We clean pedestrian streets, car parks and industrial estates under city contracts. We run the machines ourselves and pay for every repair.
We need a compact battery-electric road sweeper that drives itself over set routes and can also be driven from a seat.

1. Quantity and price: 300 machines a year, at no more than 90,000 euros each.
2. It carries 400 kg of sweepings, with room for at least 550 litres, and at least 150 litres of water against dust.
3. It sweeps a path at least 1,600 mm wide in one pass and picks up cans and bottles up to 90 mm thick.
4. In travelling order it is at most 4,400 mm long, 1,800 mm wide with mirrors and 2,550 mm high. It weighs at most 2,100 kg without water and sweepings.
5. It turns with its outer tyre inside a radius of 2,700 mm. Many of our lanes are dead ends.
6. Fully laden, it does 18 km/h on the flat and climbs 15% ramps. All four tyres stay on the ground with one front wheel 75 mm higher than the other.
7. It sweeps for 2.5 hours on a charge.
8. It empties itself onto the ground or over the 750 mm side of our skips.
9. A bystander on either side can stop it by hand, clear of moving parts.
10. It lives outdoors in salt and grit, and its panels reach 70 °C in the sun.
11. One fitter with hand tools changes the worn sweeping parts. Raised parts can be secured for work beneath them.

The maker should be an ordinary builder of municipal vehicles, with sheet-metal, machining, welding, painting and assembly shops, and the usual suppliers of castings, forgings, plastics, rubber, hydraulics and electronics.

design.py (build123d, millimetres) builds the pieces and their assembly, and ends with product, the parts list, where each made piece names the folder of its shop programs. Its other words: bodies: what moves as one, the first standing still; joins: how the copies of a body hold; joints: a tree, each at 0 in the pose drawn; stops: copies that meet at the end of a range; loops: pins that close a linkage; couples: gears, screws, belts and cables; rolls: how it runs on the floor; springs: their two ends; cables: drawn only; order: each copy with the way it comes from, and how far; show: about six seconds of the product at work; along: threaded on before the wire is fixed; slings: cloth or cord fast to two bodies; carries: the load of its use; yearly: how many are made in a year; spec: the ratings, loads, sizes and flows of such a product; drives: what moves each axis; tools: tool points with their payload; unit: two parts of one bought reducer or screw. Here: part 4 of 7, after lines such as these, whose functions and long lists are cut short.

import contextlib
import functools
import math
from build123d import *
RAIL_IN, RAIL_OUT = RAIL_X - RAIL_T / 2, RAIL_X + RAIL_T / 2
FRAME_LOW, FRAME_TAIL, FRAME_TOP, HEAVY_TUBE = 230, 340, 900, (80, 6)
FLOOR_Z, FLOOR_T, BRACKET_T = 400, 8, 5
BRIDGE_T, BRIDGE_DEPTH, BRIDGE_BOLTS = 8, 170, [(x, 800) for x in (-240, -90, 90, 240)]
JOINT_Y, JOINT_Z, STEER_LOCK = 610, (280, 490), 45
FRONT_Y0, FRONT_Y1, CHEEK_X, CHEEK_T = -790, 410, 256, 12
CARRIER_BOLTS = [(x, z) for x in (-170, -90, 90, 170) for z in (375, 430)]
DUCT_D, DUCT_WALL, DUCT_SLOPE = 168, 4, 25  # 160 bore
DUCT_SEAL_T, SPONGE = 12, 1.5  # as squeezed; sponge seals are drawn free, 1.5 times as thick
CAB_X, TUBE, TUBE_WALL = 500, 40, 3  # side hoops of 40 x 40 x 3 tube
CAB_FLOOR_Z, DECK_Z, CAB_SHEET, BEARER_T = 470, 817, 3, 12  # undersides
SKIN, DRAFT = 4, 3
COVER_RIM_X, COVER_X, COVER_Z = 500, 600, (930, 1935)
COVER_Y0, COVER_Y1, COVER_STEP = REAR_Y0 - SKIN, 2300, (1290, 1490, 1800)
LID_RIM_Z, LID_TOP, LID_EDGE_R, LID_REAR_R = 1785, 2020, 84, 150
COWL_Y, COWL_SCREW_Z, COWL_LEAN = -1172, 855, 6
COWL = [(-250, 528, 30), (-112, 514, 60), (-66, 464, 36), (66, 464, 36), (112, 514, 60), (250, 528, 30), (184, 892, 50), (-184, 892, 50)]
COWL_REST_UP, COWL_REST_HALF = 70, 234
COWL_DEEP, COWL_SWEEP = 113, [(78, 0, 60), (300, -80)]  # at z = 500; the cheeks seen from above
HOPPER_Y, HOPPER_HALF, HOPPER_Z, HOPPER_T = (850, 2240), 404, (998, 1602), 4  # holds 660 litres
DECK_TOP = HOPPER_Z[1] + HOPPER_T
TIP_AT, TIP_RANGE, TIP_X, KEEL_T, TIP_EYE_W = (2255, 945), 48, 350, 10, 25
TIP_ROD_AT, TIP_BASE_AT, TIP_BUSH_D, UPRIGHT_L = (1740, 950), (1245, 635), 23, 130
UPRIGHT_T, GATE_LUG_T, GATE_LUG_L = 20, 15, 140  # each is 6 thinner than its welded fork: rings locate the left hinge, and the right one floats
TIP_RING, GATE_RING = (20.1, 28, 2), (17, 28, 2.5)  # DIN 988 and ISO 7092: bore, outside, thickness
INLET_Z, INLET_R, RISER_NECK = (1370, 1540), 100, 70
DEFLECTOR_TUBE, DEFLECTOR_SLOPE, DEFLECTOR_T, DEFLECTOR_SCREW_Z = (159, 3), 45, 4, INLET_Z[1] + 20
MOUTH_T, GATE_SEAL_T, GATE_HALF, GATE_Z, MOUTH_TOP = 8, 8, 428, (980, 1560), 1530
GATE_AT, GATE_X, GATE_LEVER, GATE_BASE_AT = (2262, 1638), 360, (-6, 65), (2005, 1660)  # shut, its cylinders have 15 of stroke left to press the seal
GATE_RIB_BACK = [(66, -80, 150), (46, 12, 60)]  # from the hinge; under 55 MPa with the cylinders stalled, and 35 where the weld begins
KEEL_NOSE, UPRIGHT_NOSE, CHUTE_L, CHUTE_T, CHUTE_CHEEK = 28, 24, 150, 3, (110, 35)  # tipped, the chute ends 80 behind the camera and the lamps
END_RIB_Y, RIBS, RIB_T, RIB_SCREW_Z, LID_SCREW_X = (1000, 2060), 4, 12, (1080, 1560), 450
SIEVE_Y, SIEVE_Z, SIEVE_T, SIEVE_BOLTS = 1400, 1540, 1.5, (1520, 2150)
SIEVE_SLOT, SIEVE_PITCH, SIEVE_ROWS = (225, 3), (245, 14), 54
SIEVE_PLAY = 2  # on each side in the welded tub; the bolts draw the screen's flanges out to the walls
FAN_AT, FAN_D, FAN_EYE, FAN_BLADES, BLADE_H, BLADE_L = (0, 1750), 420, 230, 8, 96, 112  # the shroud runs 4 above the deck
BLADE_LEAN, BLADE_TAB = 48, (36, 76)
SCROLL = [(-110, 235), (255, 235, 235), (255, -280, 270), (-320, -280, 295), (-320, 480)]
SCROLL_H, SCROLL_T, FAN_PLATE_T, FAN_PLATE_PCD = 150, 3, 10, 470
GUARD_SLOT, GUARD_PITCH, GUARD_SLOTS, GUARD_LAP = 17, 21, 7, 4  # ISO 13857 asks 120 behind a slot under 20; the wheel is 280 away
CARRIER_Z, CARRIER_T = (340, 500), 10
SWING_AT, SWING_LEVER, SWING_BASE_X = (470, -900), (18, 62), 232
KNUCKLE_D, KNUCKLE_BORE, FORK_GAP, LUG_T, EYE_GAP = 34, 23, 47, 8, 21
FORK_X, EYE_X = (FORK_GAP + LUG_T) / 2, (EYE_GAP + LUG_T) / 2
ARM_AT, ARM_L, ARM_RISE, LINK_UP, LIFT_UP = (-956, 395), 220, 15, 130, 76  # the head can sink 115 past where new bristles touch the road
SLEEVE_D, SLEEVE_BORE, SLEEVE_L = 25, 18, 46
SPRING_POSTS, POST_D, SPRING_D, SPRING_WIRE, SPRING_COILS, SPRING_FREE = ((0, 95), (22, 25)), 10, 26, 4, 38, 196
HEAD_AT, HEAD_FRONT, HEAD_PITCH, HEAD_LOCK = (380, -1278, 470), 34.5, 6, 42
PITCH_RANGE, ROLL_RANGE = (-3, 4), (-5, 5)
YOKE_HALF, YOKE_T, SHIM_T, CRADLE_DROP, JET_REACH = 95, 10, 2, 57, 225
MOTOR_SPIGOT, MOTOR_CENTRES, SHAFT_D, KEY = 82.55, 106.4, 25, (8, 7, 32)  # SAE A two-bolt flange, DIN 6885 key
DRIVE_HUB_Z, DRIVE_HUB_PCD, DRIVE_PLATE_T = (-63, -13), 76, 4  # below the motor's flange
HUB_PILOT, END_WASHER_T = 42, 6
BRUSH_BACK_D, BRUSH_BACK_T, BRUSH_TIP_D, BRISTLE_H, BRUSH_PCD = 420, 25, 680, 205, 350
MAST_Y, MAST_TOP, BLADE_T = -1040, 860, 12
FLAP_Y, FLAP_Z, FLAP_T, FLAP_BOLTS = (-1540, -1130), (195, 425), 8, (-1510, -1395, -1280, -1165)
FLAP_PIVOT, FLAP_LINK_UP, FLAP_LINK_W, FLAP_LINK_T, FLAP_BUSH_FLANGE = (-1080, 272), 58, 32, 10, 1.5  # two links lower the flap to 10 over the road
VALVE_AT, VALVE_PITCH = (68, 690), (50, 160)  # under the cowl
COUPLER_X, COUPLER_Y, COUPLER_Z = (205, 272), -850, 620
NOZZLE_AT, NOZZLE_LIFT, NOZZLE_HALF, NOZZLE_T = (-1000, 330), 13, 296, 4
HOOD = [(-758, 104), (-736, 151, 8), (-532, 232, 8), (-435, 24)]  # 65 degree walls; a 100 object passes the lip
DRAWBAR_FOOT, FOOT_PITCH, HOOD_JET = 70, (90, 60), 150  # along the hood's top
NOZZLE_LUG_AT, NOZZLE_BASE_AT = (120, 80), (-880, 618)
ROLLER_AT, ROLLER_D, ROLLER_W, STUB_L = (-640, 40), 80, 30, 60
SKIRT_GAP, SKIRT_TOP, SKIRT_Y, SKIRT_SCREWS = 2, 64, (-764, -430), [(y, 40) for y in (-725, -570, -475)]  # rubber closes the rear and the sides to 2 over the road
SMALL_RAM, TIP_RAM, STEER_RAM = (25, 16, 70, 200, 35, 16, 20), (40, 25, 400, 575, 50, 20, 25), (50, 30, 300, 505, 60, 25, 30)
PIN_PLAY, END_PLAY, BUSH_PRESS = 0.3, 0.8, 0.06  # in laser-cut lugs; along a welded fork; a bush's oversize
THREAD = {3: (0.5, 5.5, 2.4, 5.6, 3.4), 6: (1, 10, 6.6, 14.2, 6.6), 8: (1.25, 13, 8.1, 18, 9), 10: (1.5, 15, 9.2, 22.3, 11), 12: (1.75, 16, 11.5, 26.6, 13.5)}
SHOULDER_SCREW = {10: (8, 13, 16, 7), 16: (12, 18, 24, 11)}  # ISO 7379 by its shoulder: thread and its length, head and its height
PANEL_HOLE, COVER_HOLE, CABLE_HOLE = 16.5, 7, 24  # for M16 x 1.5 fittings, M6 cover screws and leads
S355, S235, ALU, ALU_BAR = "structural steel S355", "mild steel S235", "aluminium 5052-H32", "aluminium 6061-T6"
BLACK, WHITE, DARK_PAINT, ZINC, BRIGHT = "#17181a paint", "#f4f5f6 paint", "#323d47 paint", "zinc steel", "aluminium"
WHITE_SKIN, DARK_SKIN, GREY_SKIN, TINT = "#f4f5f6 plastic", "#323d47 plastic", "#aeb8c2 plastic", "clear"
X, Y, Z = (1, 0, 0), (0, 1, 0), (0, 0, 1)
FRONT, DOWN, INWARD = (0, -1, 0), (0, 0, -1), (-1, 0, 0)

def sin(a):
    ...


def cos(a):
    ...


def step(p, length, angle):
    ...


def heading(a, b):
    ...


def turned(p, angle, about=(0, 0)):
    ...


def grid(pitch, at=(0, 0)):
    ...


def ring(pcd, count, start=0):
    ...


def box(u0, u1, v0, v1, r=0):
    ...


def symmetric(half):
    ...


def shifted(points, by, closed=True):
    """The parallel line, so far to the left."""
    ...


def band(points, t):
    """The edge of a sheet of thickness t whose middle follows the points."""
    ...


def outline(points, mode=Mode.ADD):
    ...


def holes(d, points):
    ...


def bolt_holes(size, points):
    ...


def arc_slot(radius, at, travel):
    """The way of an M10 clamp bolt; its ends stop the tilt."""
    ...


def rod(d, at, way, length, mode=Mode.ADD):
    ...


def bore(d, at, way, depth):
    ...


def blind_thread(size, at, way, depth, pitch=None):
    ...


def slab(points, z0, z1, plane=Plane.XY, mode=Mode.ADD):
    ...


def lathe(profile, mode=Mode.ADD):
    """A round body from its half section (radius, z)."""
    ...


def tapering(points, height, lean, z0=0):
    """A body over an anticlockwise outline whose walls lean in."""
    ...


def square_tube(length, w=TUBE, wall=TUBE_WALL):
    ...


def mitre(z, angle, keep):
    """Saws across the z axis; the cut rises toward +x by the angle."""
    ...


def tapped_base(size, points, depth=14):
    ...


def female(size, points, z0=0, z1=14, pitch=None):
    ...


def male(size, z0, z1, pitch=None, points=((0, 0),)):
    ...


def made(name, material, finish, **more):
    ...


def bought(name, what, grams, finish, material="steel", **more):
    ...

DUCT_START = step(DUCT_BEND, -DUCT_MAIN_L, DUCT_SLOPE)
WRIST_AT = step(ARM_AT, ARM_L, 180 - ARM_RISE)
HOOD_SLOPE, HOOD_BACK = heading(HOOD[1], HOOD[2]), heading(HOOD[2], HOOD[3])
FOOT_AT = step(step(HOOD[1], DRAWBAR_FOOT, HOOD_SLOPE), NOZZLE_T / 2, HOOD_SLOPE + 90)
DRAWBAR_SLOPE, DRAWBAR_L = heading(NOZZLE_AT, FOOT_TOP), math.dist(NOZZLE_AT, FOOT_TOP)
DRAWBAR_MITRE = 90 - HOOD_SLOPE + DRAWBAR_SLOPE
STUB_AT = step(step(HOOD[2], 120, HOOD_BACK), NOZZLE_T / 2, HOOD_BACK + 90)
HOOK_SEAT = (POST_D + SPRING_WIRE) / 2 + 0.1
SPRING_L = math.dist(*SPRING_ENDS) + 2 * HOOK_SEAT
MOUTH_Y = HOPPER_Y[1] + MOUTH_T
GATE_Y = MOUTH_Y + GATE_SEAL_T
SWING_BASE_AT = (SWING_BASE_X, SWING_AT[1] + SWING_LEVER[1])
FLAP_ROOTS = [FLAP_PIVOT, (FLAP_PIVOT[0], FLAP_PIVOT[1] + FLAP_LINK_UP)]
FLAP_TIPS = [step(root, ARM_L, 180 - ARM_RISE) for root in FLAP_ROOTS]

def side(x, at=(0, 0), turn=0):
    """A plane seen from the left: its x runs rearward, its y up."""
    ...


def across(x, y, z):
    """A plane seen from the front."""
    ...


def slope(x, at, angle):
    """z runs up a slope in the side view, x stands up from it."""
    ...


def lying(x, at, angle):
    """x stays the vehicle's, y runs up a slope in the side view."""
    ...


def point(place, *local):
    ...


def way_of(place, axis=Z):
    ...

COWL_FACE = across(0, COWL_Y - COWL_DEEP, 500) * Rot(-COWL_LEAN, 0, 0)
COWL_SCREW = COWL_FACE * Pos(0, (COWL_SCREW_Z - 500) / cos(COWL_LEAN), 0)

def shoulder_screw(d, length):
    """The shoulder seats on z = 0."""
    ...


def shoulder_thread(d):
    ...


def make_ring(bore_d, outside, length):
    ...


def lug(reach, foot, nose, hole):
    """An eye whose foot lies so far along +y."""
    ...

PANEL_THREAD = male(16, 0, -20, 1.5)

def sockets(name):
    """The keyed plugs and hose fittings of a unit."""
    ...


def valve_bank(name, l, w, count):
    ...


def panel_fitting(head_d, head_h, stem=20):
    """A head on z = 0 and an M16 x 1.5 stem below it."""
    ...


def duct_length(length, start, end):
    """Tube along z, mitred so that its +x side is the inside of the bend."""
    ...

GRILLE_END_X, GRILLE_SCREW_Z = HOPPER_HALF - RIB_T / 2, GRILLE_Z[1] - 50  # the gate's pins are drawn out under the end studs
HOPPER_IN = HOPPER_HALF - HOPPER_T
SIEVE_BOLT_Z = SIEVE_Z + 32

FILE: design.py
@made("Hopper keel", ALU, BRIGHT)
def make_hopper_keel():
    (hy, hz), (ry, rz), top, r = TIP_AT, TIP_ROD_AT, HOPPER_Z[0], KEEL_NOSE
    with BuildPart() as plate:
        with BuildSketch():
            outline([(HOPPER_Y[0] + 100, top), (HOPPER_Y[0] + 100, top - 20, 10), (ry - 30, top - 34, 10), (ry - 24, rz - 26, 22), (hy + r, hz - r, r - 1), (hy + r, hz + r, r - 1), (HOPPER_Y[1] - 1, hz + r), (HOPPER_Y[1] - 1, top)])
            holes(TIP_RAM[5] + PIN_PLAY, [TIP_AT, TIP_ROD_AT])
        extrude(amount=KEEL_T / 2, both=True)
    return plate.part


@made("Hopper foot", ALU_BAR, BRIGHT)
def make_hopper_foot():
    with BuildPart() as tube:
        square_tube(2 * RAIL_OUT)
    return tube.part


@made("Inlet wall", ALU, BRIGHT)
def make_inlet_wall():
    r, back = INLET_R - HOPPER_T / 2, HOPPER_Y[0] - HOPPER_T - JOINT_Y
    with BuildPart() as wall:
        with BuildSketch():
            outline(band([(-r, back), (-r, -r, r), (r, -r, r), (r, back)], HOPPER_T))
        extrude(amount=INLET_Z[1] - INLET_Z[0] - 2 * HOPPER_T)
    return wall.part


@made("Inlet plate", ALU, BRIGHT)
def make_inlet_plate():
    with BuildPart() as plate:
        with BuildSketch():
            outline(symmetric([(INLET_R, -INLET_R, INLET_R), (INLET_R, HOPPER_Y[0] - HOPPER_T - JOINT_Y)]))
            holes(DUCT_D - 2 * DUCT_WALL, [(0, 0)])
        extrude(amount=HOPPER_T / 2, both=True)
    return plate.part


RISER_Z = FRAME_TOP + BRIDGE_T + DUCT_SEAL_T + HOPPER_T


@made("Riser", ALU_BAR, BRIGHT)
def make_riser():
    return duct_length(INLET_Z[0] - RISER_Z, 0, 0)


@made("Riser neck", ALU_BAR, BRIGHT)
def make_riser_neck():
    with BuildPart() as tube:
        add(duct_length(RISER_NECK, 0, 0))
        bore(THREAD[6][4], (0, -DUCT_D, DEFLECTOR_SCREW_Z - INLET_Z[1]), Y, 2 * DUCT_D)
    return tube.part


DEFLECTOR_Z = sum(INLET_Z) / 2 + 2 * DEFLECTOR_T
DEFLECTOR_L = INLET_Z[1] + RISER_NECK - 2 - DEFLECTOR_Z


@made("Deflector tube", "stainless steel 304", "stainless steel")
def make_deflector_tube():
    """Plugs the neck and carries the deflector; it lifts out to clear the riser or to take the hand hose."""
    d, wall = DEFLECTOR_TUBE
    with BuildPart() as tube:
        lathe(box(d / 2 - wall, d / 2, -d, DEFLECTOR_L))
        mitre(0, DEFLECTOR_SLOPE, Keep.TOP)
        bore(THREAD[6][4], (0, -d, DEFLECTOR_SCREW_Z - DEFLECTOR_Z), Y, 2 * d)
    return tube.part


@made("Deflector", "stainless steel 304", "stainless steel")
def make_deflector():
    """The wear plate over the riser: it turns air and stones into the hopper, and leaves a throat of 115."""
    r = DEFLECTOR_TUBE[0] / 2
    with BuildPart() as plate:
        with BuildSketch():
            with Locations((-DEFLECTOR_T / 2, 0)):
                Ellipse(r / cos(DEFLECTOR_SLOPE) - DEFLECTOR_T / 2 - 0.1, r - 1.5)
        extrude(amount=-DEFLECTOR_T)
    return plate.part


@made("Riser flange", ALU, BRIGHT)
def make_riser_flange():
    with BuildPart() as plate:
        with BuildSketch():
            Circle(INLET_R + 4)
            holes(DUCT_D - 2 * DUCT_WALL, [(0, 0)])
        extrude(amount=HOPPER_T / 2, both=True)
    return plate.part


@bought("Riser cap", "push-on cap 168 for the hand hose port", 380, WHITE_SKIN, "rubber EPDM")
def make_riser_cap():
    r = DUCT_D / 2
    with BuildPart() as cap:
        lathe([(0, 0), (r - 1.8, 0), (r - 1.8, -33), (r, -35), (r + 6, -35), (r + 6, -4), (104, 0, 3), (104, 10, 5), (0, 16)])
    return cap.part


@made("Cover rib", ALU, BRIGHT)
def make_cover_rib():
    """Carries a side cover on two arms and the lid on its top."""
    out, top, (low, high) = COVER_X - SKIN, LID_TOP - SKIN, RIB_SCREW_Z
    with BuildPart() as rib:
        with BuildSketch():
            outline([(HOPPER_HALF, low - 50), (out, low - 15), (out, low + 15), (HOPPER_HALF + 30, low + 45, 20), (HOPPER_HALF + 30, high - 55, 20), (out, high - 15), (out, high + 15),
                     (LID_SCREW_X + 25, high + 45, 30), (LID_SCREW_X + 15, top), (LID_SCREW_X - 15, top), (HOPPER_HALF + 25, HOPPER_Z[1] - 10), (HOPPER_HALF, HOPPER_Z[1] - 30)])
        extrude(amount=RIB_T / 2, both=True)
        for z in RIB_SCREW_Z:
            blind_thread(6, (out, z, 0), INWARD, 15)
        blind_thread(6, (LID_SCREW_X, top, 0), FRONT, 15)
    return rib.part


def cover_stud(length, foot):
    """Stands out along +y from its welded foot to a cover's screw."""
    with BuildPart() as stud:
        with BuildSketch():
            outline(symmetric([(foot / 2, 0), (14, length)]))
        extrude(amount=RIB_T / 2, both=True)
        blind_thread(6, (0, length, 0), FRONT, 15)
    return stud.part


@made("Front stud", ALU, BRIGHT)
def make_front_stud():
    return cover_stud(HOPPER_Y[0] - HOPPER_T - COVER_Y0 - SKIN, 60)


@made("Grille stud", ALU, BRIGHT)
def make_grille_stud():
    back, z = COVER_Y1 - SKIN, GRILLE_SCREW_Z
    with BuildPart() as stud:
        with BuildSketch():
            outline([(HOPPER_Y[1] - 90, DECK_TOP), (HOPPER_Y[1] - 20, DECK_TOP), (HOPPER_Y[1] - 5, z - 30, 20), (back, z - 14), (back, z + 14), (HOPPER_Y[1] - 40, z + 14, 30)])
        extrude(amount=RIB_T / 2, both=True)
        blind_thread(6, (back, z, 0), INWARD, 15)
    return stud.part


@made("Screen", "stainless steel 304", "stainless steel")
def make_screen():
    """Hangs under the deck; all air reaches the fan through its slots."""
    x, z, top = HOPPER_IN - SIEVE_T / 2 - SIEVE_PLAY, SIEVE_Z + SIEVE_T / 2, HOPPER_Z[1] - 1
    with BuildPart() as screen:
        with BuildSketch(Plane.XZ.offset(1 - HOPPER_Y[1])):
            outline(band([(-x, top), (-x, z, 2.75), (x, z, 2.75), (x, top)], SIEVE_T))
        extrude(amount=HOPPER_Y[1] - 1 - SIEVE_Y)
        with BuildSketch(Plane.YZ):
            outline(band([(SIEVE_Y + 1, z), (SIEVE_Y - 8, z, 2.75), (SIEVE_Y - 8, top)], SIEVE_T))
        extrude(amount=x - 3, both=True)
        with BuildSketch(Plane.XY.offset(SIEVE_Z)):
            with Locations((0, (SIEVE_Y + HOPPER_Y[1]) / 2)), GridLocations(*SIEVE_PITCH, 3, SIEVE_ROWS):
                Rectangle(*SIEVE_SLOT)
        extrude(amount=SIEVE_T, mode=Mode.SUBTRACT)
        for y in SIEVE_BOLTS:
            bore(THREAD[6][4], (-HOPPER_HALF, y, SIEVE_BOLT_Z), X, 2 * HOPPER_HALF)
    return screen.part


@made("Screen rib", "stainless steel 304", "stainless steel")
def make_screen_rib():
    """Stands between two columns of slots and bears on the deck when leaves blind the screen; air passes its windows."""
    y0, y1, z0, z1 = SIEVE_Y + 10, HOPPER_Y[1] - 10, SIEVE_Z + SIEVE_T, HOPPER_Z[1] - 0.5
    with BuildPart() as rib:
        with BuildSketch():
            outline(box(y0, y1, z0, z1))
            with Locations(((y0 + y1) / 2, (z0 + z1) / 2)), GridLocations(114, 0, 7, 1):
                RectangleRounded(92, 34, 10, mode=Mode.SUBTRACT)
        extrude(amount=SIEVE_T / 2, both=True)
    return rib.part


@made("Gate", ALU, DARK_PAINT)
def make_gate():
    with BuildPart() as plate:
        with BuildSketch():
            outline(box(-GATE_HALF, GATE_HALF, *GATE_Z, 15))
        extrude(amount=HOPPER_T / 2, both=True)
    return plate.part


@bought("Gate seal", "self-adhesive closed-cell EPDM sponge strip 16 x 12, 2.8 m", 90, "black foam", "foam")
def make_gate_seal():
    mouth = box(-HOPPER_IN, HOPPER_IN, HOPPER_Z[0] + HOPPER_T, MOUTH_TOP, 6)
    with BuildPart() as seal:
        with BuildSketch():
            outline(shifted(mouth, -20))
            outline(shifted(mouth, -4), Mode.SUBTRACT)
        extrude(amount=SPONGE * GATE_SEAL_T)
    return seal.part


@made("Gate rib", ALU, DARK_PAINT)
def make_gate_rib():
    """Stiffens the gate and rises into its hinge eye and lever."""
    skin, low, (ly, lz) = GATE_Y + HOPPER_T - GATE_AT[0], GATE_Z[0] - GATE_AT[1], GATE_LEVER
    with BuildPart() as rib:
        with BuildSketch():
            outline([(skin, low + 1), (skin + TUBE + 5, low + 2, 5), *GATE_RIB_BACK, (ly + 18, lz + 18, 17), (ly - 18, lz + 18, 17), (-20, -10, 20), (skin, -46, 60)])
            holes(SMALL_RAM[5] + PIN_PLAY, [(0, 0), GATE_LEVER])
        extrude(amount=LUG_T / 2, both=True)
    return rib.part


GATE_BEAM_HALF = GATE_X - EYE_X - LUG_T / 2


@made("Gate beam", ALU_BAR, DARK_PAINT)
def make_gate_beam():
    """Spans from rib to rib, so that seal and sweepings bow the gate's edge by 0.5 at most."""
    with BuildPart() as tube:
        square_tube(2 * GATE_BEAM_HALF)
    return tube.part


@made("Gate lug", ALU, BRIGHT)
def make_gate_lug():
    foot, edge = DECK_TOP - GATE_AT[1], MOUTH_Y - GATE_AT[0]
    with BuildPart() as plate:
        with BuildSketch():
            outline([(-GATE_LUG_L, foot + 3), (-GATE_LUG_L, foot), (edge, foot), (19, -19, 16), (19, 19, 18), (-22, 19, 18)])
            holes(SLEEVE_BORE, [(0, 0)])
        extrude(amount=GATE_LUG_T / 2, both=True)
    return plate.part


@bought("Gate hinge ring", "plain washer ISO 7092, 17 x 28 x 2.5, stainless A2", 8, "stainless steel", "stainless steel")
def make_gate_hinge_ring():
    return make_ring(*GATE_RING)


@made("Gate anchor", ALU, BRIGHT)
def make_gate_anchor():
    """Runs back beside the gate's lug, so that the cylinder's thrust does not bend the deck."""
    foot, tail = DECK_TOP - GATE_BASE_AT[1], GATE_AT[0] - GATE_BASE_AT[0] - 34
    with BuildPart() as plate:
        with BuildSketch():
            outline([(-70, foot), (tail, foot), (tail, -42, 5), (tail - 50, -20, 20), (17, -20, 3), (17, 18, 16), (-18, 18, 16)])
            holes(SMALL_RAM[5] + PIN_PLAY, [(0, 0)])
        extrude(amount=LUG_T / 2, both=True)
    return plate.part


@made("Fan scroll", ALU, BRIGHT)
def make_fan_scroll():
    with BuildPart() as wall:
        with BuildSketch():
            outline(band(SCROLL, SCROLL_T))
        extrude(amount=SCROLL_H)
    return wall.part


@made("Outlet wall", ALU, BRIGHT)
def make_outlet_wall():
    with BuildPart() as plate:
        with BuildSketch():
            outline(box(SCROLL[0][1] - SCROLL_T / 2, SCROLL[-1][1], 0, SCROLL_H))
        extrude(amount=SCROLL_T / 2, both=True)
    return plate.part


@made("Fan guard", ALU, BRIGHT)
def make_fan_guard():
    """Welded over the whole of the scroll's outlet."""
    x0, x1 = SCROLL[-1][0] - SCROLL_T / 2 - GUARD_LAP, SCROLL[0][0] + GUARD_LAP
    with BuildPart() as plate:
        with BuildSketch():
            outline(box(x0, x1, 0, SCROLL_H + GUARD_LAP, 2))
            with Locations(((x0 + x1) / 2, (SCROLL_H + GUARD_LAP) / 2)), GridLocations((x1 - x0) / 2 - GUARD_LAP, GUARD_PITCH, 2, GUARD_SLOTS):
                RectangleRounded((x1 - x0) / 2 - 10, GUARD_SLOT, 3, mode=Mode.SUBTRACT)
        extrude(amount=HOPPER_T / 2, both=True)
    return plate.part


@made("Silencer pad", "foam", "#3a3a3a foam")
def make_silencer_pad():
    with BuildPart() as pad:
        with BuildSketch():
            outline(box(SCROLL[0][1] + 20, SCROLL[-1][1] - 5, 4, SCROLL_H - 4, 3))
        extrude(amount=10, both=True)
    return pad.part


@made("Scroll top", ALU, BRIGHT)
def make_scroll_top():
    with BuildPart() as plate:
        with BuildSketch():
            edge = shifted(SCROLL, 14, False)
            outline([(edge[0][0] + 14, SCROLL[-1][1]), (edge[0][0] + 14, edge[0][1] + 10, 20), (edge[1][0], edge[1][1] + 10, edge[1][2]), *edge[2:]])
            holes(FAN_D + 10, [(0, 0)])
            holes(8, ring(FAN_PLATE_PCD, 6))
        extrude(amount=FAN_PLATE_T / 2, both=True)
    return plate.part


MOTOR_BOLTS = [(s * MOTOR_CENTRES / 2, 0) for s in (1, -1)]


@made("Fan plate", S235, BLACK)
def make_fan_plate():
    with BuildPart() as plate:
        with BuildSketch():
            Circle(FAN_PLATE_PCD / 2 + 15)
            holes(MOTOR_SPIGOT + 0.45, [(0, 0)])
            holes(10, MOTOR_BOLTS)
            bolt_holes(8, ring(FAN_PLATE_PCD, 6))
        extrude(amount=FAN_PLATE_T / 2, both=True)
    return plate.part


BLADES = [Rot(0, 0, 360 * k / FAN_BLADES) * Pos(FAN_EYE / 2, 0) * Rot(0, 0, BLADE_LEAN) for k in range(FAN_BLADES)]


def hub_holes(pilot):
    holes(pilot, [(0, 0)])
    bolt_holes(8, ring(DRIVE_HUB_PCD, 4, 45))


def blade_slots():
    with Locations(*[blade * Pos(sum(BLADE_TAB) / 2, 0) for blade in BLADES]):
        Rectangle(BLADE_TAB[1] - BLADE_TAB[0] + 0.3, SCROLL_T + 0.3, mode=Mode.SUBTRACT)


@made("Impeller back", S355, BLACK)
def make_impeller_back():
    """Its pilot is bored after welding; on that bore the wheel is balanced to ISO 21940 G 6.3 by grinding its rims."""
    with BuildPart() as plate:
        with BuildSketch():
            Circle(FAN_D / 2)
            hub_holes(HUB_PILOT)
            blade_slots()
        extrude(amount=DRIVE_PLATE_T / 2, both=True)
    return plate.part


@made("Impeller shroud", S355, BLACK)
def make_impeller_shroud():
    with BuildPart() as plate:
        with BuildSketch():
            Circle(FAN_D / 2)
            holes(FAN_EYE, [(0, 0)])
            blade_slots()
        extrude(amount=SCROLL_T / 2, both=True)
    return plate.part


@made("Impeller blade", S355, BLACK)
def make_impeller_blade():
    with BuildPart() as plate:
        with BuildSketch():
            outline(box(0, BLADE_L, 0, BLADE_H))
            outline(box(*BLADE_TAB, -SCROLL_T, BLADE_H + DRIVE_PLATE_T))  # the tabs place it in back and shroud
        extrude(amount=SCROLL_T / 2, both=True)
    return plate.part


# ======== Oil motors and what they drive; the flange lies on z = 0 and the shaft points down
BRUSH_MOTOR = "orbital hydraulic motor 40 cm3, 150 rpm at 6 l/min, 25 keyed shaft, SAE A flange, with shaft seal"
FAN_MOTOR = "hydraulic gear motor 5 cm3, 3000 rpm at 15 l/min, 25 keyed shaft, outrigger bearing, SAE A flange, with check valve"
KEY_Z = DRIVE_HUB_Z[1] - 24


def oil_motor(length):
    with BuildPart() as motor:
        slab(symmetric([(20, -47, 40), (72, 0, 13), (20, 47, 40)]), 0, 12)
        lathe([(0, -6), (MOTOR_SPIGOT / 2, -6), (MOTOR_SPIGOT / 2, 0), (39, 0), (39, 80), (41, 82), (41, length - 30), (39, length - 28), (39, length, 5), (0, length)])
        slab(box(-28, 28, -76, -30, 4), 18, 78)  # port block
        sockets("Brush motor")
        for p in ring(58, 5, 90):
            rod(11, (*p, length), Z, 5)
        bore(30.1, (0, 0, -6), Z, 50)
        bore(50.2, (0, 0, 13.9), Z, 50.2)
        for p in MOTOR_BOLTS:
            bore(THREAD[10][4], (*p, 0), Z, 12)
    return motor.part


def oil_motor_shaft():
    end = DRIVE_HUB_Z[0] + 2
    with BuildPart() as shaft:
        lathe([(0, end), (SHAFT_D / 2 - 1, end), (SHAFT_D / 2, end + 1), (SHAFT_D / 2, DRIVE_HUB_Z[1]), (15, DRIVE_HUB_Z[1]), (15, 14), (25, 14), (25, 64), (0, 64)])
        slab(box(-KEY[0] / 2, KEY[0] / 2, KEY_Z - KEY[2] / 2, KEY_Z + KEY[2] / 2, KEY[0] / 2), SHAFT_D / 2 - 4, 20, Plane.YZ, Mode.SUBTRACT)
        bore(8, (0, 0, end), Z, 20)
    return shaft.part


SHAFT_THREAD = female(8, [(0, 0)], DRIVE_HUB_Z[0] + 2, DRIVE_HUB_Z[0] + 22)


@bought("Brush motor", BRUSH_MOTOR, 5000, "#8e9295 paint", "cast iron")
def make_brush_motor():
    return oil_motor(128)


@bought("Brush motor shaft", BRUSH_MOTOR, 1100, "steel", threads=SHAFT_THREAD)
def make_brush_motor_shaft():
    return oil_motor_shaft()


@bought("Fan motor", FAN_MOTOR, 4200, "#8e9295 paint", "cast iron")
def make_fan_motor():
    return oil_motor(115)


@bought("Fan motor shaft", FAN_MOTOR, 1100, "steel", threads=SHAFT_THREAD)
def make_fan_motor_shaft():
    return oil_motor_shaft()


@bought("Shaft key", "parallel key DIN 6885 A 8 x 7 x 32", 13, "steel")
def make_shaft_key():
    with BuildPart() as key:
        with BuildSketch():
            SlotOverall(KEY[2], KEY[0])
        extrude(amount=KEY[1])
    return key.part


KEYWAY_TO = SHAFT_D / 2 + 3.3


@made("Drive hub", "steel C45", ZINC)
def make_drive_hub():
    """Its pilot centres the impeller or the brush's plate."""
    (low, top), r, pilot, end = DRIVE_HUB_Z, SHAFT_D / 2, HUB_PILOT / 2 - 0.02, DRIVE_HUB_Z[0] - DRIVE_PLATE_T
    with BuildPart() as hub:
        lathe([(r, end), (pilot - 0.5, end), (pilot, end + 0.5), (pilot, low), (49, low), (50, low + 1), (50, low + 12), (24, low + 12), (24, top - 1), (23, top), (r + 0.5, top), (r, top - 0.5)])
        slab(box(0, KEYWAY_TO, -KEY[0] / 2, KEY[0] / 2), end, top, mode=Mode.SUBTRACT)
        for p in ring(DRIVE_HUB_PCD, 4, 45):
            bore(8, (*p, low), Z, 12)
    return hub.part


@made("End washer", S355, ZINC)
def make_end_washer():
    with BuildPart() as washer:
        with BuildSketch():
            Circle(19)
            bolt_holes(8, [(0, 0)])
        extrude(amount=END_WASHER_T / 2, both=True)
    return washer.part


# ======== Tool carrier and brush gear; the left side is drawn
CARRIER_Y = FRONT_Y0 - CARRIER_T
MAST_OUT = FORK_X + LUG_T / 2
TIE_AT = (128, 450)


@made("Carrier back", S355, BLACK)
def make_carrier_back():
    with BuildPart() as plate:
        with BuildSketch():
            outline(box(-SWING_AT[0] - 45, SWING_AT[0] + 45, *CARRIER_Z, 5))
            bolt_holes(12, CARRIER_BOLTS)
        extrude(amount=CARRIER_T / 2, both=True)
    return plate.part


@made("Carrier wing", S355, BLACK)
def make_carrier_wing():
    """Drawn about the swing pin; the two wide holes let the cylinder's pins in."""
    back, root = CARRIER_Y - SWING_AT[1], MAST_OUT - SWING_AT[0]
    with BuildPart() as plate:
        with BuildSketch():
            outline([(root, back), (root, 15), (-110, 15, 40), (-26, -28, 26), (28, -28, 26), (45, back)])
            holes(20 + PIN_PLAY, [(0, 0)])
            holes(28, [SWING_LEVER, (SWING_BASE_X - SWING_AT[0], SWING_LEVER[1])])
        extrude(amount=CARRIER_T / 2, both=True)
    return plate.part


@made("Swing anchor", S355, BLACK)
def make_swing_anchor():
    with BuildPart() as plate:
        with BuildSketch():
            back = CARRIER_Y - SWING_BASE_AT[1]
            outline([(-40, back), (-18, -18, 16), (17, -18, 16), (17, back)])
            holes(SMALL_RAM[5] + PIN_PLAY, [(0, 0)])
        extrude(amount=LUG_T / 2, both=True)
    return plate.part


@made("Mast side", S355, BLACK)
def make_mast_side():
    ny, nz = NOZZLE_AT
    with BuildPart() as plate:
        with BuildSketch():
            outline([(MAST_Y, nz - 28, 10), (ny + 30, nz - 28, 15), (ny + 70, CARRIER_Z[0], 20), (CARRIER_Y, CARRIER_Z[0]), (CARRIER_Y, CARRIER_Z[1] + 10), (NOZZLE_BASE_AT[0] + 35, NOZZLE_BASE_AT[1] + 30, 30), (MAST_Y + 40, MAST_TOP, 20), (MAST_Y, MAST_TOP)])
            holes(SMALL_RAM[5] + PIN_PLAY, [NOZZLE_AT, NOZZLE_BASE_AT])
            holes(44, [(ny + NOZZLE_LUG_AT[0], nz + NOZZLE_LUG_AT[1])])  # lets the cylinder's lower pin in
        extrude(amount=LUG_T / 2, both=True)
    return plate.part


@made("Mast front", S355, BLACK)
def make_mast_front():
    with BuildPart() as plate:
        with BuildSketch():
            outline(symmetric([(45, CARRIER_Z[0], 10), (TIE_AT[0] + 20, TIE_AT[1] - 15, 15), (TIE_AT[0] + 20, TIE_AT[1] + 25, 15), (110, 540, 30), (110, MAST_TOP, 20)]))
            bolt_holes(8, [p for s in (1, -1) for p in grid(VALVE_PITCH, (s * VALVE_AT[0], VALVE_AT[1]))])
            holes(13, [(s * TIE_AT[0], TIE_AT[1]) for s in (1, -1)])
        extrude(amount=LUG_T / 2, both=True)
    return plate.part


FLAP_BOLT_Z = FLAP_Z[1] - 17


@made("Nose blade", S355, BLACK)
def make_nose_blade():
    """Carries the cowl and the centre flap's links; the ties cross in its gap."""
    back, nose, foot = MAST_Y - LUG_T, FLAP_PIVOT[0] - 22, FLAP_PIVOT[1] - 22
    top, low = (point(COWL_FACE, 0, v, -SKIN)[1:] for v in ((COWL_SCREW_Z + 14 - 500) / cos(COWL_LEAN), 30))
    with BuildPart() as blade:
        with BuildSketch():
            outline([(back, foot, 15), (nose, foot, 15), (nose, 370, 30), (back - 25, FLAP_Z[1], 30), (back - 25, 505, 10), (low[0] + 20, 505, 5), low, top, (top[0] + 40, top[1], 10), (back, MAST_TOP - 30)])
            outline([(back - 25, 545, 15), (low[0] + 45, 545, 15), (top[0] + 30, top[1] - 50, 15), (back - 25, MAST_TOP - 60, 15)], Mode.SUBTRACT)
            holes(12, FLAP_ROOTS)
        extrude(amount=BLADE_T / 2, both=True)
        seat = side(0).inverse() * COWL_SCREW
        blind_thread(6, point(seat, 0, 0, -SKIN), way_of(seat, DOWN), 15)
    return blade.part


@made("Flap bar", S355, BLACK)
def make_flap_bar():
    """Carries the centre flap; its leg hangs on the two links"""
    (y, z), under = FLAP_TIPS[0], FLAP_Z[1] - 32
    with BuildPart() as bar:
        with BuildSketch():
            outline([(FLAP_Y[0], under, 6), (y - 45, under, 20), (y - 20, z - 20, 15), (y + 20, z - 20, 15), (y + 45, under, 20), (FLAP_Y[1], under, 6), (FLAP_Y[1], FLAP_Z[1], 6), (FLAP_Y[0], FLAP_Z[1], 6)])
            holes(6, [(bolt, FLAP_BOLT_Z) for bolt in FLAP_BOLTS])
            holes(12, FLAP_TIPS)
        extrude(amount=BLADE_T / 2, both=True)
    return bar.part


@made("Flap link", S355, BLACK)
def make_flap_link():
    with BuildPart() as link:
        with BuildSketch():
            with Locations((ARM_L / 2, 0)):
                SlotCenterToCenter(ARM_L, FLAP_LINK_W)
            holes(SLEEVE_BORE, [(0, 0), (ARM_L, 0)])
        extrude(amount=FLAP_LINK_T / 2, both=True)
    return link.part


@bought("Flap bush", "flanged wrapped composite bush 16 x 18 x 11.5, flange 24 x 1.5", 7, "bronze", "steel, bronze, PTFE")
def make_flap_bush():
    out = (SLEEVE_BORE + BUSH_PRESS) / 2
    with BuildPart() as bush:
        lathe([(8, -FLAP_LINK_T), (out, -FLAP_LINK_T), (out, 0), (12, 0), (12, FLAP_BUSH_FLANGE), (8, FLAP_BUSH_FLANGE)])
    return bush.part


@bought("Flap screw", "shoulder screw 16 x 12, M12, with locking patch", 65, "blackened steel", threads=shoulder_thread(16))
def make_flap_screw():
    return shoulder_screw(16, 12)


@bought("Long flap screw", "shoulder screw 16 x 45, M12, with locking patch", 115, "blackened steel", threads=shoulder_thread(16))
def make_long_flap_screw():
    return shoulder_screw(16, 45)


FLAP_WASHER_T = SHOULDER_SCREW[16][1] - BLADE_T


@bought("Flap washer", "hardened spacer ring 12.2 x 28 x 6", 23, "blackened steel")
def make_flap_washer():
    return make_ring(12.2, 28, FLAP_WASHER_T)


@made("Centre flap", "rubber NR", "#4a4c4e rubber")
def make_centre_flap():
    with BuildPart() as flap:
        with BuildSketch():
            outline([(FLAP_Y[0], FLAP_Z[0], 10), (FLAP_Y[1] + 20, FLAP_Z[0], 10), (FLAP_Y[1], FLAP_Z[1], 5), (FLAP_Y[0], FLAP_Z[1], 5)])
            bolt_holes(6, [(y, FLAP_BOLT_Z) for y in FLAP_BOLTS])
        extrude(amount=FLAP_T / 2, both=True)
    return flap.part


@made("Flap strip", S235, "#a9a05a zinc steel")
def make_flap_strip():
    with BuildPart() as strip:
        with BuildSketch():
            outline(box(*FLAP_Y, FLAP_BOLT_Z - 15, FLAP_BOLT_Z + 15, 4))
            bolt_holes(6, [(y, FLAP_BOLT_Z) for y in FLAP_BOLTS])
        extrude(amount=CAB_SHEET / 2, both=True)
    return strip.part


COWL_PLACE = across(0, COWL_Y, 0)


def cowl_body(inset, z0=0):
    """Seen from the front, its rim on z = 0: a leaning face between two cheeks that sweep back."""
    crest = Plane(COWL_PLACE.inverse() * COWL_FACE)
    with BuildPart() as body:
        add(tapering(shifted(COWL, inset), COWL_DEEP + 25, DRAFT + 1, z0))
        roof = symmetric([(COWL_SWEEP[1][0], -400), *COWL_SWEEP[::-1]])
        slab(shifted(roof, inset), -600, 200, Plane(crest.origin, x_dir=X, z_dir=-crest.y_dir), Mode.INTERSECT)
        front = [f for f in body.faces() if f.normal_at().Z > 0.7]
        fillet([e for f in front for e in f.edges() if sum(any(e.is_same(o) for o in g.edges()) for g in front) == 1], 14 - inset)
    return body.part


@made("Cowl", "ASA", WHITE_SKIN)
def make_cowl():
    seat = COWL_PLACE.inverse() * COWL_SCREW
    with BuildPart() as cowl:
        add(cowl_body(0))
        add(cowl_body(SKIN, -5), mode=Mode.SUBTRACT)
        bore(THREAD[6][4], point(seat, 0, 0, 2), way_of(seat, DOWN), 8)
    return cowl.part


@made("Cowl rest", S355, BLACK)
def make_cowl_rest():
    """Backs one cheek of the cowl and keeps it from turning on its screw"""
    crest, (x, back) = COWL_SWEEP
    tip = (COWL_REST_HALF + 2, back * (COWL_REST_HALF + 2 - crest[0]) / (x - crest[0]))
    root, bend, end = shifted([(BLADE_T / 2, 0), crest, tip], -SKIN - 0.5, False)
    with BuildPart() as plate:
        with BuildSketch():
            outline([root, bend, (COWL_REST_HALF, end[1], 12), (COWL_REST_HALF, end[1] - 22, 5), (crest[0], -42, 30), (root[0], -42)])
        extrude(amount=BRACKET_T / 2, both=True)
    return plate.part


@bought("Brush valve block", "solenoid valve manifold 12 V for one brush, ported on both sides: spin with flow regulator; swing, lift and nozzle with seat valves and float, fed through a 0.4 l/min flow regulator; relief and unloading valves, water valve",
        4800, "#c9ccd0 paint", "aluminium", threads=female(8, grid(VALVE_PITCH)))
def make_brush_valve_block():
    with BuildPart() as unit:
        valve_bank("Brush valve block", 76, 200, 5)
        tapped_base(8, grid(VALVE_PITCH))
    return unit.part


@made("Coupler stand", S235, BLACK)
def make_coupler_stand():
    with BuildPart() as stand:
        with BuildSketch(Plane.YZ):
            outline(band([(CARRIER_Y + 5, CARRIER_Z[1]), (CARRIER_Y + 5, COUPLER_Z - 2.5, 7.5), (COUPLER_Y - 22, COUPLER_Z - 2.5)], BRACKET_T))
        extrude(amount=(COUPLER_X[1] - COUPLER_X[0]) / 2 + 25, both=True)
        for x in COUPLER_X:
            bore(PANEL_HOLE, (x - sum(COUPLER_X) / 2, COUPLER_Y, COUPLER_Z), DOWN, BRACKET_T)
    return stand.part


@bought("Quick coupler", "flat-face hydraulic quick coupler DN10 with bulkhead stem M16 x 1.5", 390, ZINC, threads=PANEL_THREAD)
def make_quick_coupler():
    with BuildPart() as coupler:
        lathe([(4, -20), (8, -20), (8, 0), (14, 0), (14, 14), (11, 16), (11, 35), (16, 38), (16, 88), (12, 92), (12, 105), (14, 107), (14, 150), (9, 156), (4, 156)])
    return coupler.part


KNUCKLE_L = CARRIER_Z[1] - CARRIER_Z[0] - 2 * CARRIER_T - 7


@made("Knuckle tube", S355, BLACK)
def make_knuckle_tube():
    half = KNUCKLE_L / 2
    with BuildPart() as tube:
        end = [(KNUCKLE_D / 2, half - 0.5), (KNUCKLE_D / 2 - 0.5, half), (13.5, half), (13, half - 0.5), (13, half - 24), (KNUCKLE_BORE / 2, half - 25)]
        lathe(end + [(r, -z) for r, z in reversed(end)])
    return tube.part


@bought("Swing bush", "flanged sintered bush 20 x 26 x 25, flange 32 x 3", 43, "bronze", "sintered bronze")
def make_swing_bush():
    with BuildPart() as bush:
        lathe([(10, -22), (13 + BUSH_PRESS / 2, -22), (13 + BUSH_PRESS / 2, 0), (16, 0), (16, 3), (10, 3)])
    return bush.part


@made("Knuckle web", S355, BLACK)
def make_knuckle_web():
    half, (lx, ly) = FORK_GAP / 2, SWING_LEVER
    with BuildPart() as plate:
        with BuildSketch():
            outline([(-half, -24), (half, -24), (half, 18), (lx + 18, ly + 18, 16), (lx - 18, ly + 18, 16), (-8, 30, 10), (-half, 18)])
            holes(KNUCKLE_D + 0.3, [(0, 0)])
            holes(SMALL_RAM[5] + PIN_PLAY, [SWING_LEVER])
        extrude(amount=LUG_T / 2, both=True)
    return plate.part


@made("Knuckle cheek", S355, BLACK)
def make_knuckle_cheek():
    back = SWING_AT[1] - ARM_AT[0] + 14
    with BuildPart() as plate:
        with BuildSketch():
            outline([(back, -35, 10), (back, 85, 10), (20, 85, 8), (20, LINK_UP + 20, 19), (-21, LINK_UP + 20, 19), (-24, -35, 22)])
            holes(SMALL_RAM[5] + PIN_PLAY, [(0, 0), (0, LINK_UP)])
            holes(8, [SPRING_POSTS[0]])
        extrude(amount=LUG_T / 2, both=True)
    return plate.part


@made("Brush arm", S355, BLACK)
def make_brush_arm():
    with BuildPart() as tube:
        square_tube(ARM_L + TUBE)
        for z in (TUBE / 2, TUBE / 2 + ARM_L):
            bore(SLEEVE_D, (0, -TUBE, z), Y, 2 * TUBE)
    return tube.part


@made("Pivot sleeve", S355, BLACK)
def make_pivot_sleeve(bore_d=SLEEVE_BORE):
    r, out, half, mouth = bore_d / 2, SLEEVE_D / 2 - 0.05, SLEEVE_L / 2, SLEEVE_BORE / 2 + 0.5
    with BuildPart() as sleeve:
        lathe([(r, -half), (out, -half), (out, half - 0.5), (out - 0.5, half), (mouth, half), (r, half - mouth + r)])
    return sleeve.part


SPACER_L = (FORK_GAP - SMALL_RAM[6]) / 2 - 0.3


@made("Pin spacer", "acetal (POM)", "black plastic")
def make_pin_spacer():
    with BuildPart() as spacer:
        lathe(box(8.2, 12.5, 0, SPACER_L))
    return spacer.part


LINK_BAR_L, LINK_BAR_AF = ARM_L - 88, 24


@made("Link bar", "steel C45", "#b3a765 zinc steel")
def make_link_bar():
    """Sets the brush's pitch by its two rod ends."""
    with BuildPart() as bar:
        with BuildSketch():
            RegularPolygon(LINK_BAR_AF / 2, 6, major_radius=False)
        extrude(amount=LINK_BAR_L)
        blind_thread(16, (0, 0, 0), Z, 30, 2)
        blind_thread(16, (0, 0, LINK_BAR_L), DOWN, 30, 2)
    return bar.part


ROD_END, BALL_D = "rod end M16, male, right-hand, bore 16, 23.2 kN", 28.58


@bought("Rod end", ROD_END, 132, ZINC, threads=male(16, -66, -26, 2))
def make_rod_end():
    with BuildPart() as end:
        rod(42, (0, -7.5, 0), Y, 15)
        fillet(end.edges().filter_by(GeomType.CIRCLE), 2.25)
        lathe([(0, -17.65), (9.28, -17.65), (8.96, -23), (8, -26), (8, -64), (6.6, -66), (0, -66)])
        for s in (1, -1):
            bore(32.6, (0, s * 6.75, 0), (0, s, 0), 1.5)
        Sphere(BALL_D / 2 + 0.03, mode=Mode.SUBTRACT)
    return end.part


@bought("Rod end ball", ROD_END, 53, "chrome")
def make_rod_end_ball():
    with BuildPart() as ball:
        Sphere(BALL_D / 2)
        Box(BALL_D, 21, BALL_D, mode=Mode.INTERSECT)
        bore(16, (0, -10.5, 0), Y, 21)
    return ball.part


@bought("Spring post", "shoulder screw 10 x 30, M8", 28, "blackened steel", threads=shoulder_thread(POST_D))
def make_spring_post():
    return shoulder_screw(POST_D, 30)


POST_WASHER_T = SHOULDER_SCREW[POST_D][1] - LUG_T


@bought("Post washer", "hardened spacer ring 8.1 x 16 x 5", 6, "blackened steel")
def make_post_washer():
    """Lies under the post's shoulder, so that its thread ends flush with the inside of the cheek"""
    return make_ring(8.1, 16, POST_WASHER_T)


@made("Arm spring", "spring steel", "blackened steel")
def make_arm_spring():
    """Carries part of the head's weight, and so sets the bristles' pressure."""
    with BuildPart() as spring:
        lathe(box(SPRING_D / 2 - SPRING_WIRE, SPRING_D / 2, 0, SPRING_L))
        for z in (HOOK_SEAT, SPRING_L - HOOK_SEAT):
            bore(POST_D + 0.2, (0, -SPRING_D, z), Y, 2 * SPRING_D)  # the hooks
    return spring.part

@made("Head cheek", S355, BLACK)
def make_head_cheek():
    with BuildPart() as plate:
        with BuildSketch():
            outline([(-HEAD_FRONT, -22), (36, -22, 15), (36, 42, 15), (19, 55, 15), (20, LINK_UP + 20, 19), (-21, LINK_UP + 20, 19), (-HEAD_FRONT, 66)])
            holes(SMALL_RAM[5] + PIN_PLAY, [(0, 0), (0, LIFT_UP), (0, LINK_UP)])
            holes(8, [SPRING_POSTS[1]])
        extrude(amount=LUG_T / 2, both=True)
    return plate.part


HEAD_TIE = (-82, -28)


@made("Head plate", S355, BLACK)
def make_head_plate():
    """The yoke rolls on it and is clamped in its slots."""
    with BuildPart() as plate:
        with BuildSketch():
            outline(box(-96, SWING_AT[0] + MAST_OUT + 6 - HEAD_AT[0], -42, 48, 8))
            holes(10.3, [(0, 0)])
            holes(13, [HEAD_TIE])
            for at in (0, 180):
                arc_slot(HEAD_LOCK, at, ROLL_RANGE)
        extrude(amount=LUG_T / 2, both=True)
    return plate.part


YOKE_BACK = WRIST_AT[0] - HEAD_FRONT - LUG_T - HEAD_AT[1]


@made("Head yoke", S235, BLACK)
def make_head_yoke():
    """The cradle pitches in it and is clamped in its slots."""
    x, y = YOKE_HALF + YOKE_T / 2, YOKE_BACK - YOKE_T / 2
    with BuildPart() as yoke:
        with BuildSketch(Plane.XY.offset(-26)):
            outline(band([(-x, -32), (-x, y, 21), (x, y, 21), (x, -32)], YOKE_T))
        extrude(amount=HEAD_LOCK + 48)
        with BuildSketch(Plane.YZ):
            Circle(10.3 / 2)
            SlotArc(Edge.make_three_point_arc(*[step((0, 0), HEAD_LOCK, 90 + HEAD_PITCH + a) for a in (PITCH_RANGE[0], 0, PITCH_RANGE[1])]), 10.3)
        extrude(amount=x + YOKE_T, both=True, mode=Mode.SUBTRACT)
        for hole in (-HEAD_LOCK, 0, HEAD_LOCK):
            bore(10, (hole, YOKE_BACK, 0), FRONT, YOKE_T)
    return yoke.part


@made("Motor cradle", S235, BLACK)
def make_motor_cradle():
    """Its tongue reaches forward to the spray jet."""
    x, z = YOKE_HALF - SHIM_T - YOKE_T / 2, -CRADLE_DROP - YOKE_T / 2
    with BuildPart() as cradle:
        with BuildSketch(Plane.XZ):
            outline(band([(-x, HEAD_LOCK + 18), (-x, z, 21), (x, z, 21), (x, HEAD_LOCK + 18)], YOKE_T))
        extrude(amount=28, both=True)
        with BuildSketch(Plane.XY.offset(z)):
            outline(symmetric([(16, -JET_REACH - 16, 15), (16, -62, 20), (62, -50, 15), (66, 0), (62, 54, 20)]))
        extrude(amount=YOKE_T / 2, both=True)
        bore(MOTOR_SPIGOT + 0.45, (0, 0, z - 5), Z, 10)
        bore(PANEL_HOLE, (0, -JET_REACH, z - 5), Z, 10)
        for p in MOTOR_BOLTS:
            bore(10, (*p, z - 5), Z, 10)
        for hole in (0, HEAD_LOCK):
            bore(10, (-x - 5, 0, hole), X, 2 * x + 10)
    return cradle.part


@made("Clamp shim", "stainless steel 304", "stainless steel")
def make_clamp_shim():
    """Goes between yoke and cradle once that is in; it is picked from 1 to 3 thick to suit the bent legs"""
    with BuildPart() as shim:
        with BuildSketch():
            outline(box(-22, 22, -18, HEAD_LOCK + 18, 5))
            bolt_holes(10, [(0, 0), (0, HEAD_LOCK)])
        extrude(amount=SHIM_T / 2, both=True)
    return shim.part


@bought("Spray jet", "brass flat-fan spray jet with bulkhead stem M16 x 1.5", 70, "brass", "brass", threads=PANEL_THREAD)
def make_spray_jet():
    with BuildPart() as jet:
        panel_fitting(24, 22)
        bore(4, (0, 0, -20), Z, 42)
    return jet.part


@made("Drive plate", S235, "#23252a paint")
def make_drive_plate():
    with BuildPart() as plate:
        with BuildSketch():
            Circle(BRUSH_BACK_D / 2)
            hub_holes(HUB_PILOT + PIN_PLAY)
            bolt_holes(8, ring(BRUSH_PCD, 4, 20))
        extrude(amount=DRIVE_PLATE_T / 2, both=True)
    return plate.part


BRUSH = "disc brush 420/680, polypropylene back with steel bolt bushes, nylon and steel wire tufts"

TUFT_ROOTS = [(BRUSH_BACK_D / 2 - r, z - BRUSH_BACK_T) for r, z in ((20, -6), (3, -6), (3, 0), (7, 0), (4, 12), (19, 12), (16, 0), (20, 0))]  # anchored in the back


@bought("Brush back", BRUSH, 2900, "#23252a plastic", "PP")
def make_brush_back():
    with BuildPart() as back:
        lathe(box(65, BRUSH_BACK_D / 2, -BRUSH_BACK_T, 0))
        lathe(TUFT_ROOTS, Mode.SUBTRACT)
        for p in ring(BRUSH_PCD, 4, 20):
            bore(THREAD[8][4], (*p, 0), DOWN, BRUSH_BACK_T)
    return back.part


@bought("Bristles", BRUSH, 3600, "#83878e plastic", "nylon")
def make_bristles():
    """A skirt of tufts round the back's rim."""
    root, tip, count = BRUSH_BACK_D / 2 - 4, BRUSH_TIP_D / 2, 132
    with BuildPart() as skirt:
        lathe(TUFT_ROOTS)
        tufts = []
        for k in range(count):
            reach, wide = (tip - 6, 7.5) if k % 2 else (tip - 34, 9)
            start = root - 3.5 - 7 * (k % 2 == 0)
            ends = [Wire.make_polygon([(r + u, v, z) for u, v in ((w, 0), (0, w * 1.4), (-w, 0), (0, -w * 1.4))]) for r, w, z in ((start, 3.4, -BRUSH_BACK_T - 5), (reach, wide, -BRUSH_BACK_T - BRISTLE_H))]
            tufts.append(Solid.make_loft(ends, ruled=True).rotate(Axis.Z, 360 * k / count))
        add(tufts)
    return skirt.part


# ======== Nozzle; drawn as it runs on the road, as seen from the left
HOOD_TOP, HOOD_REAR = lying(0, FOOT_AT, HOOD_SLOPE), lying(0, STUB_AT, HOOD_BACK)
HOOD_LIP = lying(0, step(step(HOOD[0], 14, heading(*HOOD[:2])), NOZZLE_T / 2, heading(*HOOD[:2]) + 90), heading(*HOOD[:2]))
LIP_BOLTS = [(x, 0) for x in (-250, -85, 85, 250)]
HOOD_HEEL = lying(0, step(step(HOOD[3], -14, HOOD_BACK), NOZZLE_T / 2, HOOD_BACK + 90), HOOD_BACK)


@made("Nozzle hood", ALU, BLACK)
def make_nozzle_hood():
    with BuildPart() as hood:
        with BuildSketch(Plane.YZ):
            outline(band(HOOD, NOZZLE_T))
        extrude(amount=NOZZLE_HALF, both=True)
        bore(DUCT_D - 2 * DUCT_WALL, point(HOOD_REAR, 0, 0, 1), way_of(HOOD_REAR, DOWN), 8)
        bore(PANEL_HOLE, point(HOOD_TOP, 0, HOOD_JET - DRAWBAR_FOOT, 1), way_of(HOOD_TOP, DOWN), 8)
        for place, size, points in ((HOOD_TOP, 8, grid(FOOT_PITCH)), (HOOD_LIP, 6, LIP_BOLTS), (HOOD_HEEL, 6, LIP_BOLTS)):
            for p in points:
                bore(THREAD[size][4], point(place, *p, 1), way_of(place, DOWN), 8)
    return hood.part


@made("Nozzle side", ALU, BLACK)
def make_nozzle_side():
    with BuildPart() as plate:
        with BuildSketch():
            edge = shifted(HOOD, 8, False)
            outline([(HOOD[0][0] - 8, 45, 15), *edge[1:3], (edge[3][0] + 4, 18, 4), (HOOD[0][0] + 30, 18, 30)])
            holes(12, [ROLLER_AT])
            holes(6, SKIRT_SCREWS)
        extrude(amount=CARRIER_T / 2, both=True)
    return plate.part


@made("Nozzle stub", ALU_BAR, BLACK)
def make_nozzle_stub():
    return duct_length(STUB_L, 0, 0)


@made("Nozzle flap", "rubber NR", "black rubber")
def make_nozzle_flap():
    with BuildPart() as flap:
        with BuildSketch():
            outline(box(2 - NOZZLE_HALF, NOZZLE_HALF - 2, -112, 14, 4))
            bolt_holes(6, LIP_BOLTS)
        extrude(amount=NOZZLE_T / 2, both=True)
    return flap.part


@made("Nozzle strip", S235, ZINC)
def make_nozzle_strip():
    with BuildPart() as strip:
        with BuildSketch():
            RectangleRounded(2 * NOZZLE_HALF - 20, 26, 4)
            bolt_holes(6, LIP_BOLTS)
        extrude(amount=CAB_SHEET / 2, both=True)
    return strip.part


@made("Rear skirt", "rubber NR", "black rubber")
def make_rear_skirt():
    """With the side skirts it makes the air come in at the front, with the dirt, at about 38 m/s."""
    reach = (point(HOOD_HEEL, 0, 0, -2 * NOZZLE_T)[2] - SKIRT_GAP) / -sin(HOOD_BACK)
    with BuildPart() as skirt:
        with BuildSketch():
            outline(box(2 - NOZZLE_HALF, NOZZLE_HALF - 2, -13, round(reach), 4))
            bolt_holes(6, LIP_BOLTS)
        extrude(amount=NOZZLE_T / 2, both=True)
    return skirt.part


def skirt_outline(low):
    front, back = SKIRT_Y
    outline([(front, low, 8), (back, low, 4), (back, 26, 4), (back - 18, SKIRT_TOP, 4), (front, SKIRT_TOP, 4)])
    holes(30, [ROLLER_AT])
    bolt_holes(6, SKIRT_SCREWS)


@made("Side skirt", "rubber NR", "black rubber")
def make_side_skirt():
    with BuildPart() as skirt:
        with BuildSketch():
            skirt_outline(SKIRT_GAP)
        extrude(amount=NOZZLE_T / 2, both=True)
    return skirt.part


@made("Skirt strip", S235, ZINC)
def make_skirt_strip():
    with BuildPart() as strip:
        with BuildSketch():
            skirt_outline(19)
        extrude(amount=CAB_SHEET / 2, both=True)
    return strip.part


@bought("Nozzle roller", "polyurethane wheel 80 x 30, bore 16, with ball bearings and an offset hub", 330, "#b0242c plastic", "TPU")
def make_nozzle_roller():
    r = ROLLER_D / 2
    with BuildPart() as roller:
        lathe([(8.05, 0), (14, 0), (14, 9), (r, 9, 4), (r, ROLLER_W + 9, 4), (14, ROLLER_W + 9), (14, 39.6), (8.05, 39.6)])
    return roller.part


@bought("Roller screw", "shoulder screw 16 x 40, M12", 105, "blackened steel", threads=shoulder_thread(16))
def make_roller_screw():
    return shoulder_screw(16, 40)


@made("Draw bar", S355, BLACK)
def make_draw_bar():
    with BuildPart() as tube:
        square_tube(DRAWBAR_L + TUBE / 2 + 60)
        mitre(DRAWBAR_L + TUBE / 2, DRAWBAR_MITRE, Keep.BOTTOM)
        bore(SLEEVE_D, (0, -TUBE, TUBE / 2), Y, 2 * TUBE)
    return tube.part


@made("Draw foot", S355, BLACK)
def make_draw_foot():
    with BuildPart() as plate:
        with BuildSketch():
            RectangleRounded(FOOT_PITCH[0] + 30, FOOT_PITCH[1] + 30, 10)
            holes(8, grid(FOOT_PITCH))
        extrude(amount=LUG_T / 2, both=True)
    return plate.part


DRAW_LUG = turned(NOZZLE_LUG_AT, -DRAWBAR_SLOPE - NOZZLE_LIFT)  # along and above the bar


@made("Draw lug", S355, BLACK)
def make_draw_lug():
    with BuildPart() as plate:
        with BuildSketch():
            lug(DRAW_LUG[1] - TUBE / 2, 70, 18, SMALL_RAM[5] + PIN_PLAY)
        extrude(amount=LUG_T / 2, both=True)
    return plate.part


RAISED = Pos(0, *NOZZLE_AT) * Rot(NOZZLE_LIFT, 0, 0) * Pos(0, -NOZZLE_AT[0], -NOZZLE_AT[1])
STUB_END = point(RAISED * HOOD_REAR, 0, 0, STUB_L)[1:]
STUB_SLOPE = HOOD_BACK + 90 + NOZZLE_LIFT
HOSE_WALL, HOSE_LAP = 4, 30
HOSE_ENDS = slope(0, STUB_END, STUB_SLOPE), slope(0, DUCT_START, DUCT_SLOPE)


HOSE_UNIT = "stretch suction hose, bore 168, coated polyester fabric on a wire helix, with sewn cuffs"


@bought("Nozzle hose", HOSE_UNIT, 620, "black fabric", "fabric")
def make_nozzle_hose():
    (a, b), reach = HOSE_ENDS, math.dist(STUB_END, DUCT_START) / 3
    with BuildPart() as hose:
        with BuildSketch(a):
            Circle(DUCT_D / 2 + HOSE_WALL)
            holes(DUCT_D, [(0, 0)])
        sweep(path=Edge.make_bezier(point(a), point(a, 0, 0, reach), point(b, 0, 0, -reach), point(b)))
    return hose.part


@bought("Hose cuff", HOSE_UNIT, 70, "black rubber", "rubber")
def make_hose_cuff():
    return make_ring(DUCT_D - 0.6, DUCT_D + 2 * HOSE_WALL, HOSE_LAP)


@bought("Hose clip", "worm-drive hose clip 160 to 180, 12 wide, DIN 3017", 60, "stainless steel", "stainless steel", flexible=True)
def make_hose_clip():
    r = DUCT_D / 2 + HOSE_WALL
    with BuildPart() as clip:
        rod(2 * r + 1.4, (0, 0, -6), Z, 12)
        rod(10, (-14, r + 5, 0), X, 28)
        bore(2 * r - 0.2, (0, 0, -6), Z, 12)
    return clip.part


# ======== Build sheet: where each copy stands, what it moves with, how it goes in and what holds it
PLACES, BODIES, DRIVES, GUARDS = {}, {"rear frame": []}, {}, {}
JOINS, JOINTS, LOOPS, STOPS, BENCHES = [], [], [], [], [[]]
REAR, FORE, HERE, SIDES = "rear frame", "front frame", Location(), {1: "left", -1: "right"}
OUT = [X, INWARD]  # left copies from the left, right ones from the right


def stand(name, places, body):
    first = len(PLACES.setdefault(name, []))
    PLACES[name] += places if isinstance(places, list) else [places]
    names = [f"{name}-{k + 1}" for k in range(first, len(PLACES[name]))]
    BODIES.setdefault(body, []).extend(names)
    return names


def join(how, copy, *others):
    JOINS.extend([copy, other, how] for other in others)


def moves(way, travel, then):
    return {"path": [[travel * v for v in way], *then]} if then else {"from": list(way), "travel": travel}


def fit(name, places, body, way=None, travel=60, then=(), **joins):
    """Copies leave their places along their own z or a stated way, then by further moves. Ways and a join's partners may be lists, which the copies share out."""
    names, steps = stand(name, places, body), {}
    for k, (copy, place) in enumerate(zip(names, PLACES[name][-len(names):])):
        own = lambda value: value[k * len(value) // len(names)] if isinstance(value, list) else value
        steps.setdefault(tuple(round(v, 6) + 0.0 for v in own(way) or way_of(place)), []).append(copy)
        for how, partners in joins.items():
            join(how, copy, *([own(partners)] if isinstance(own(partners), str) else own(partners)))
    BENCHES[-1].extend({"put": put, **moves(comes, travel, then)} for comes, put in steps.items())
    return names if isinstance(places, list) else names[0]


def unit(parts, way, travel, then=()):
    """The parts (name, place, body) of one bought unit go in together."""
    names = [stand(*part)[0] for part in parts]
    BENCHES[-1].append({"put": names, **moves(way, travel, then)})
    return names


@contextlib.contextmanager
def bench(name, way, travel, then=()):
    """What is built aside and then goes in as one."""
    BENCHES.append([])
    yield
    steps = BENCHES.pop()
    BENCHES[-1] += [{"group": name, "steps": steps}, {"put": ["@" + name], **moves(way, travel, then)}]
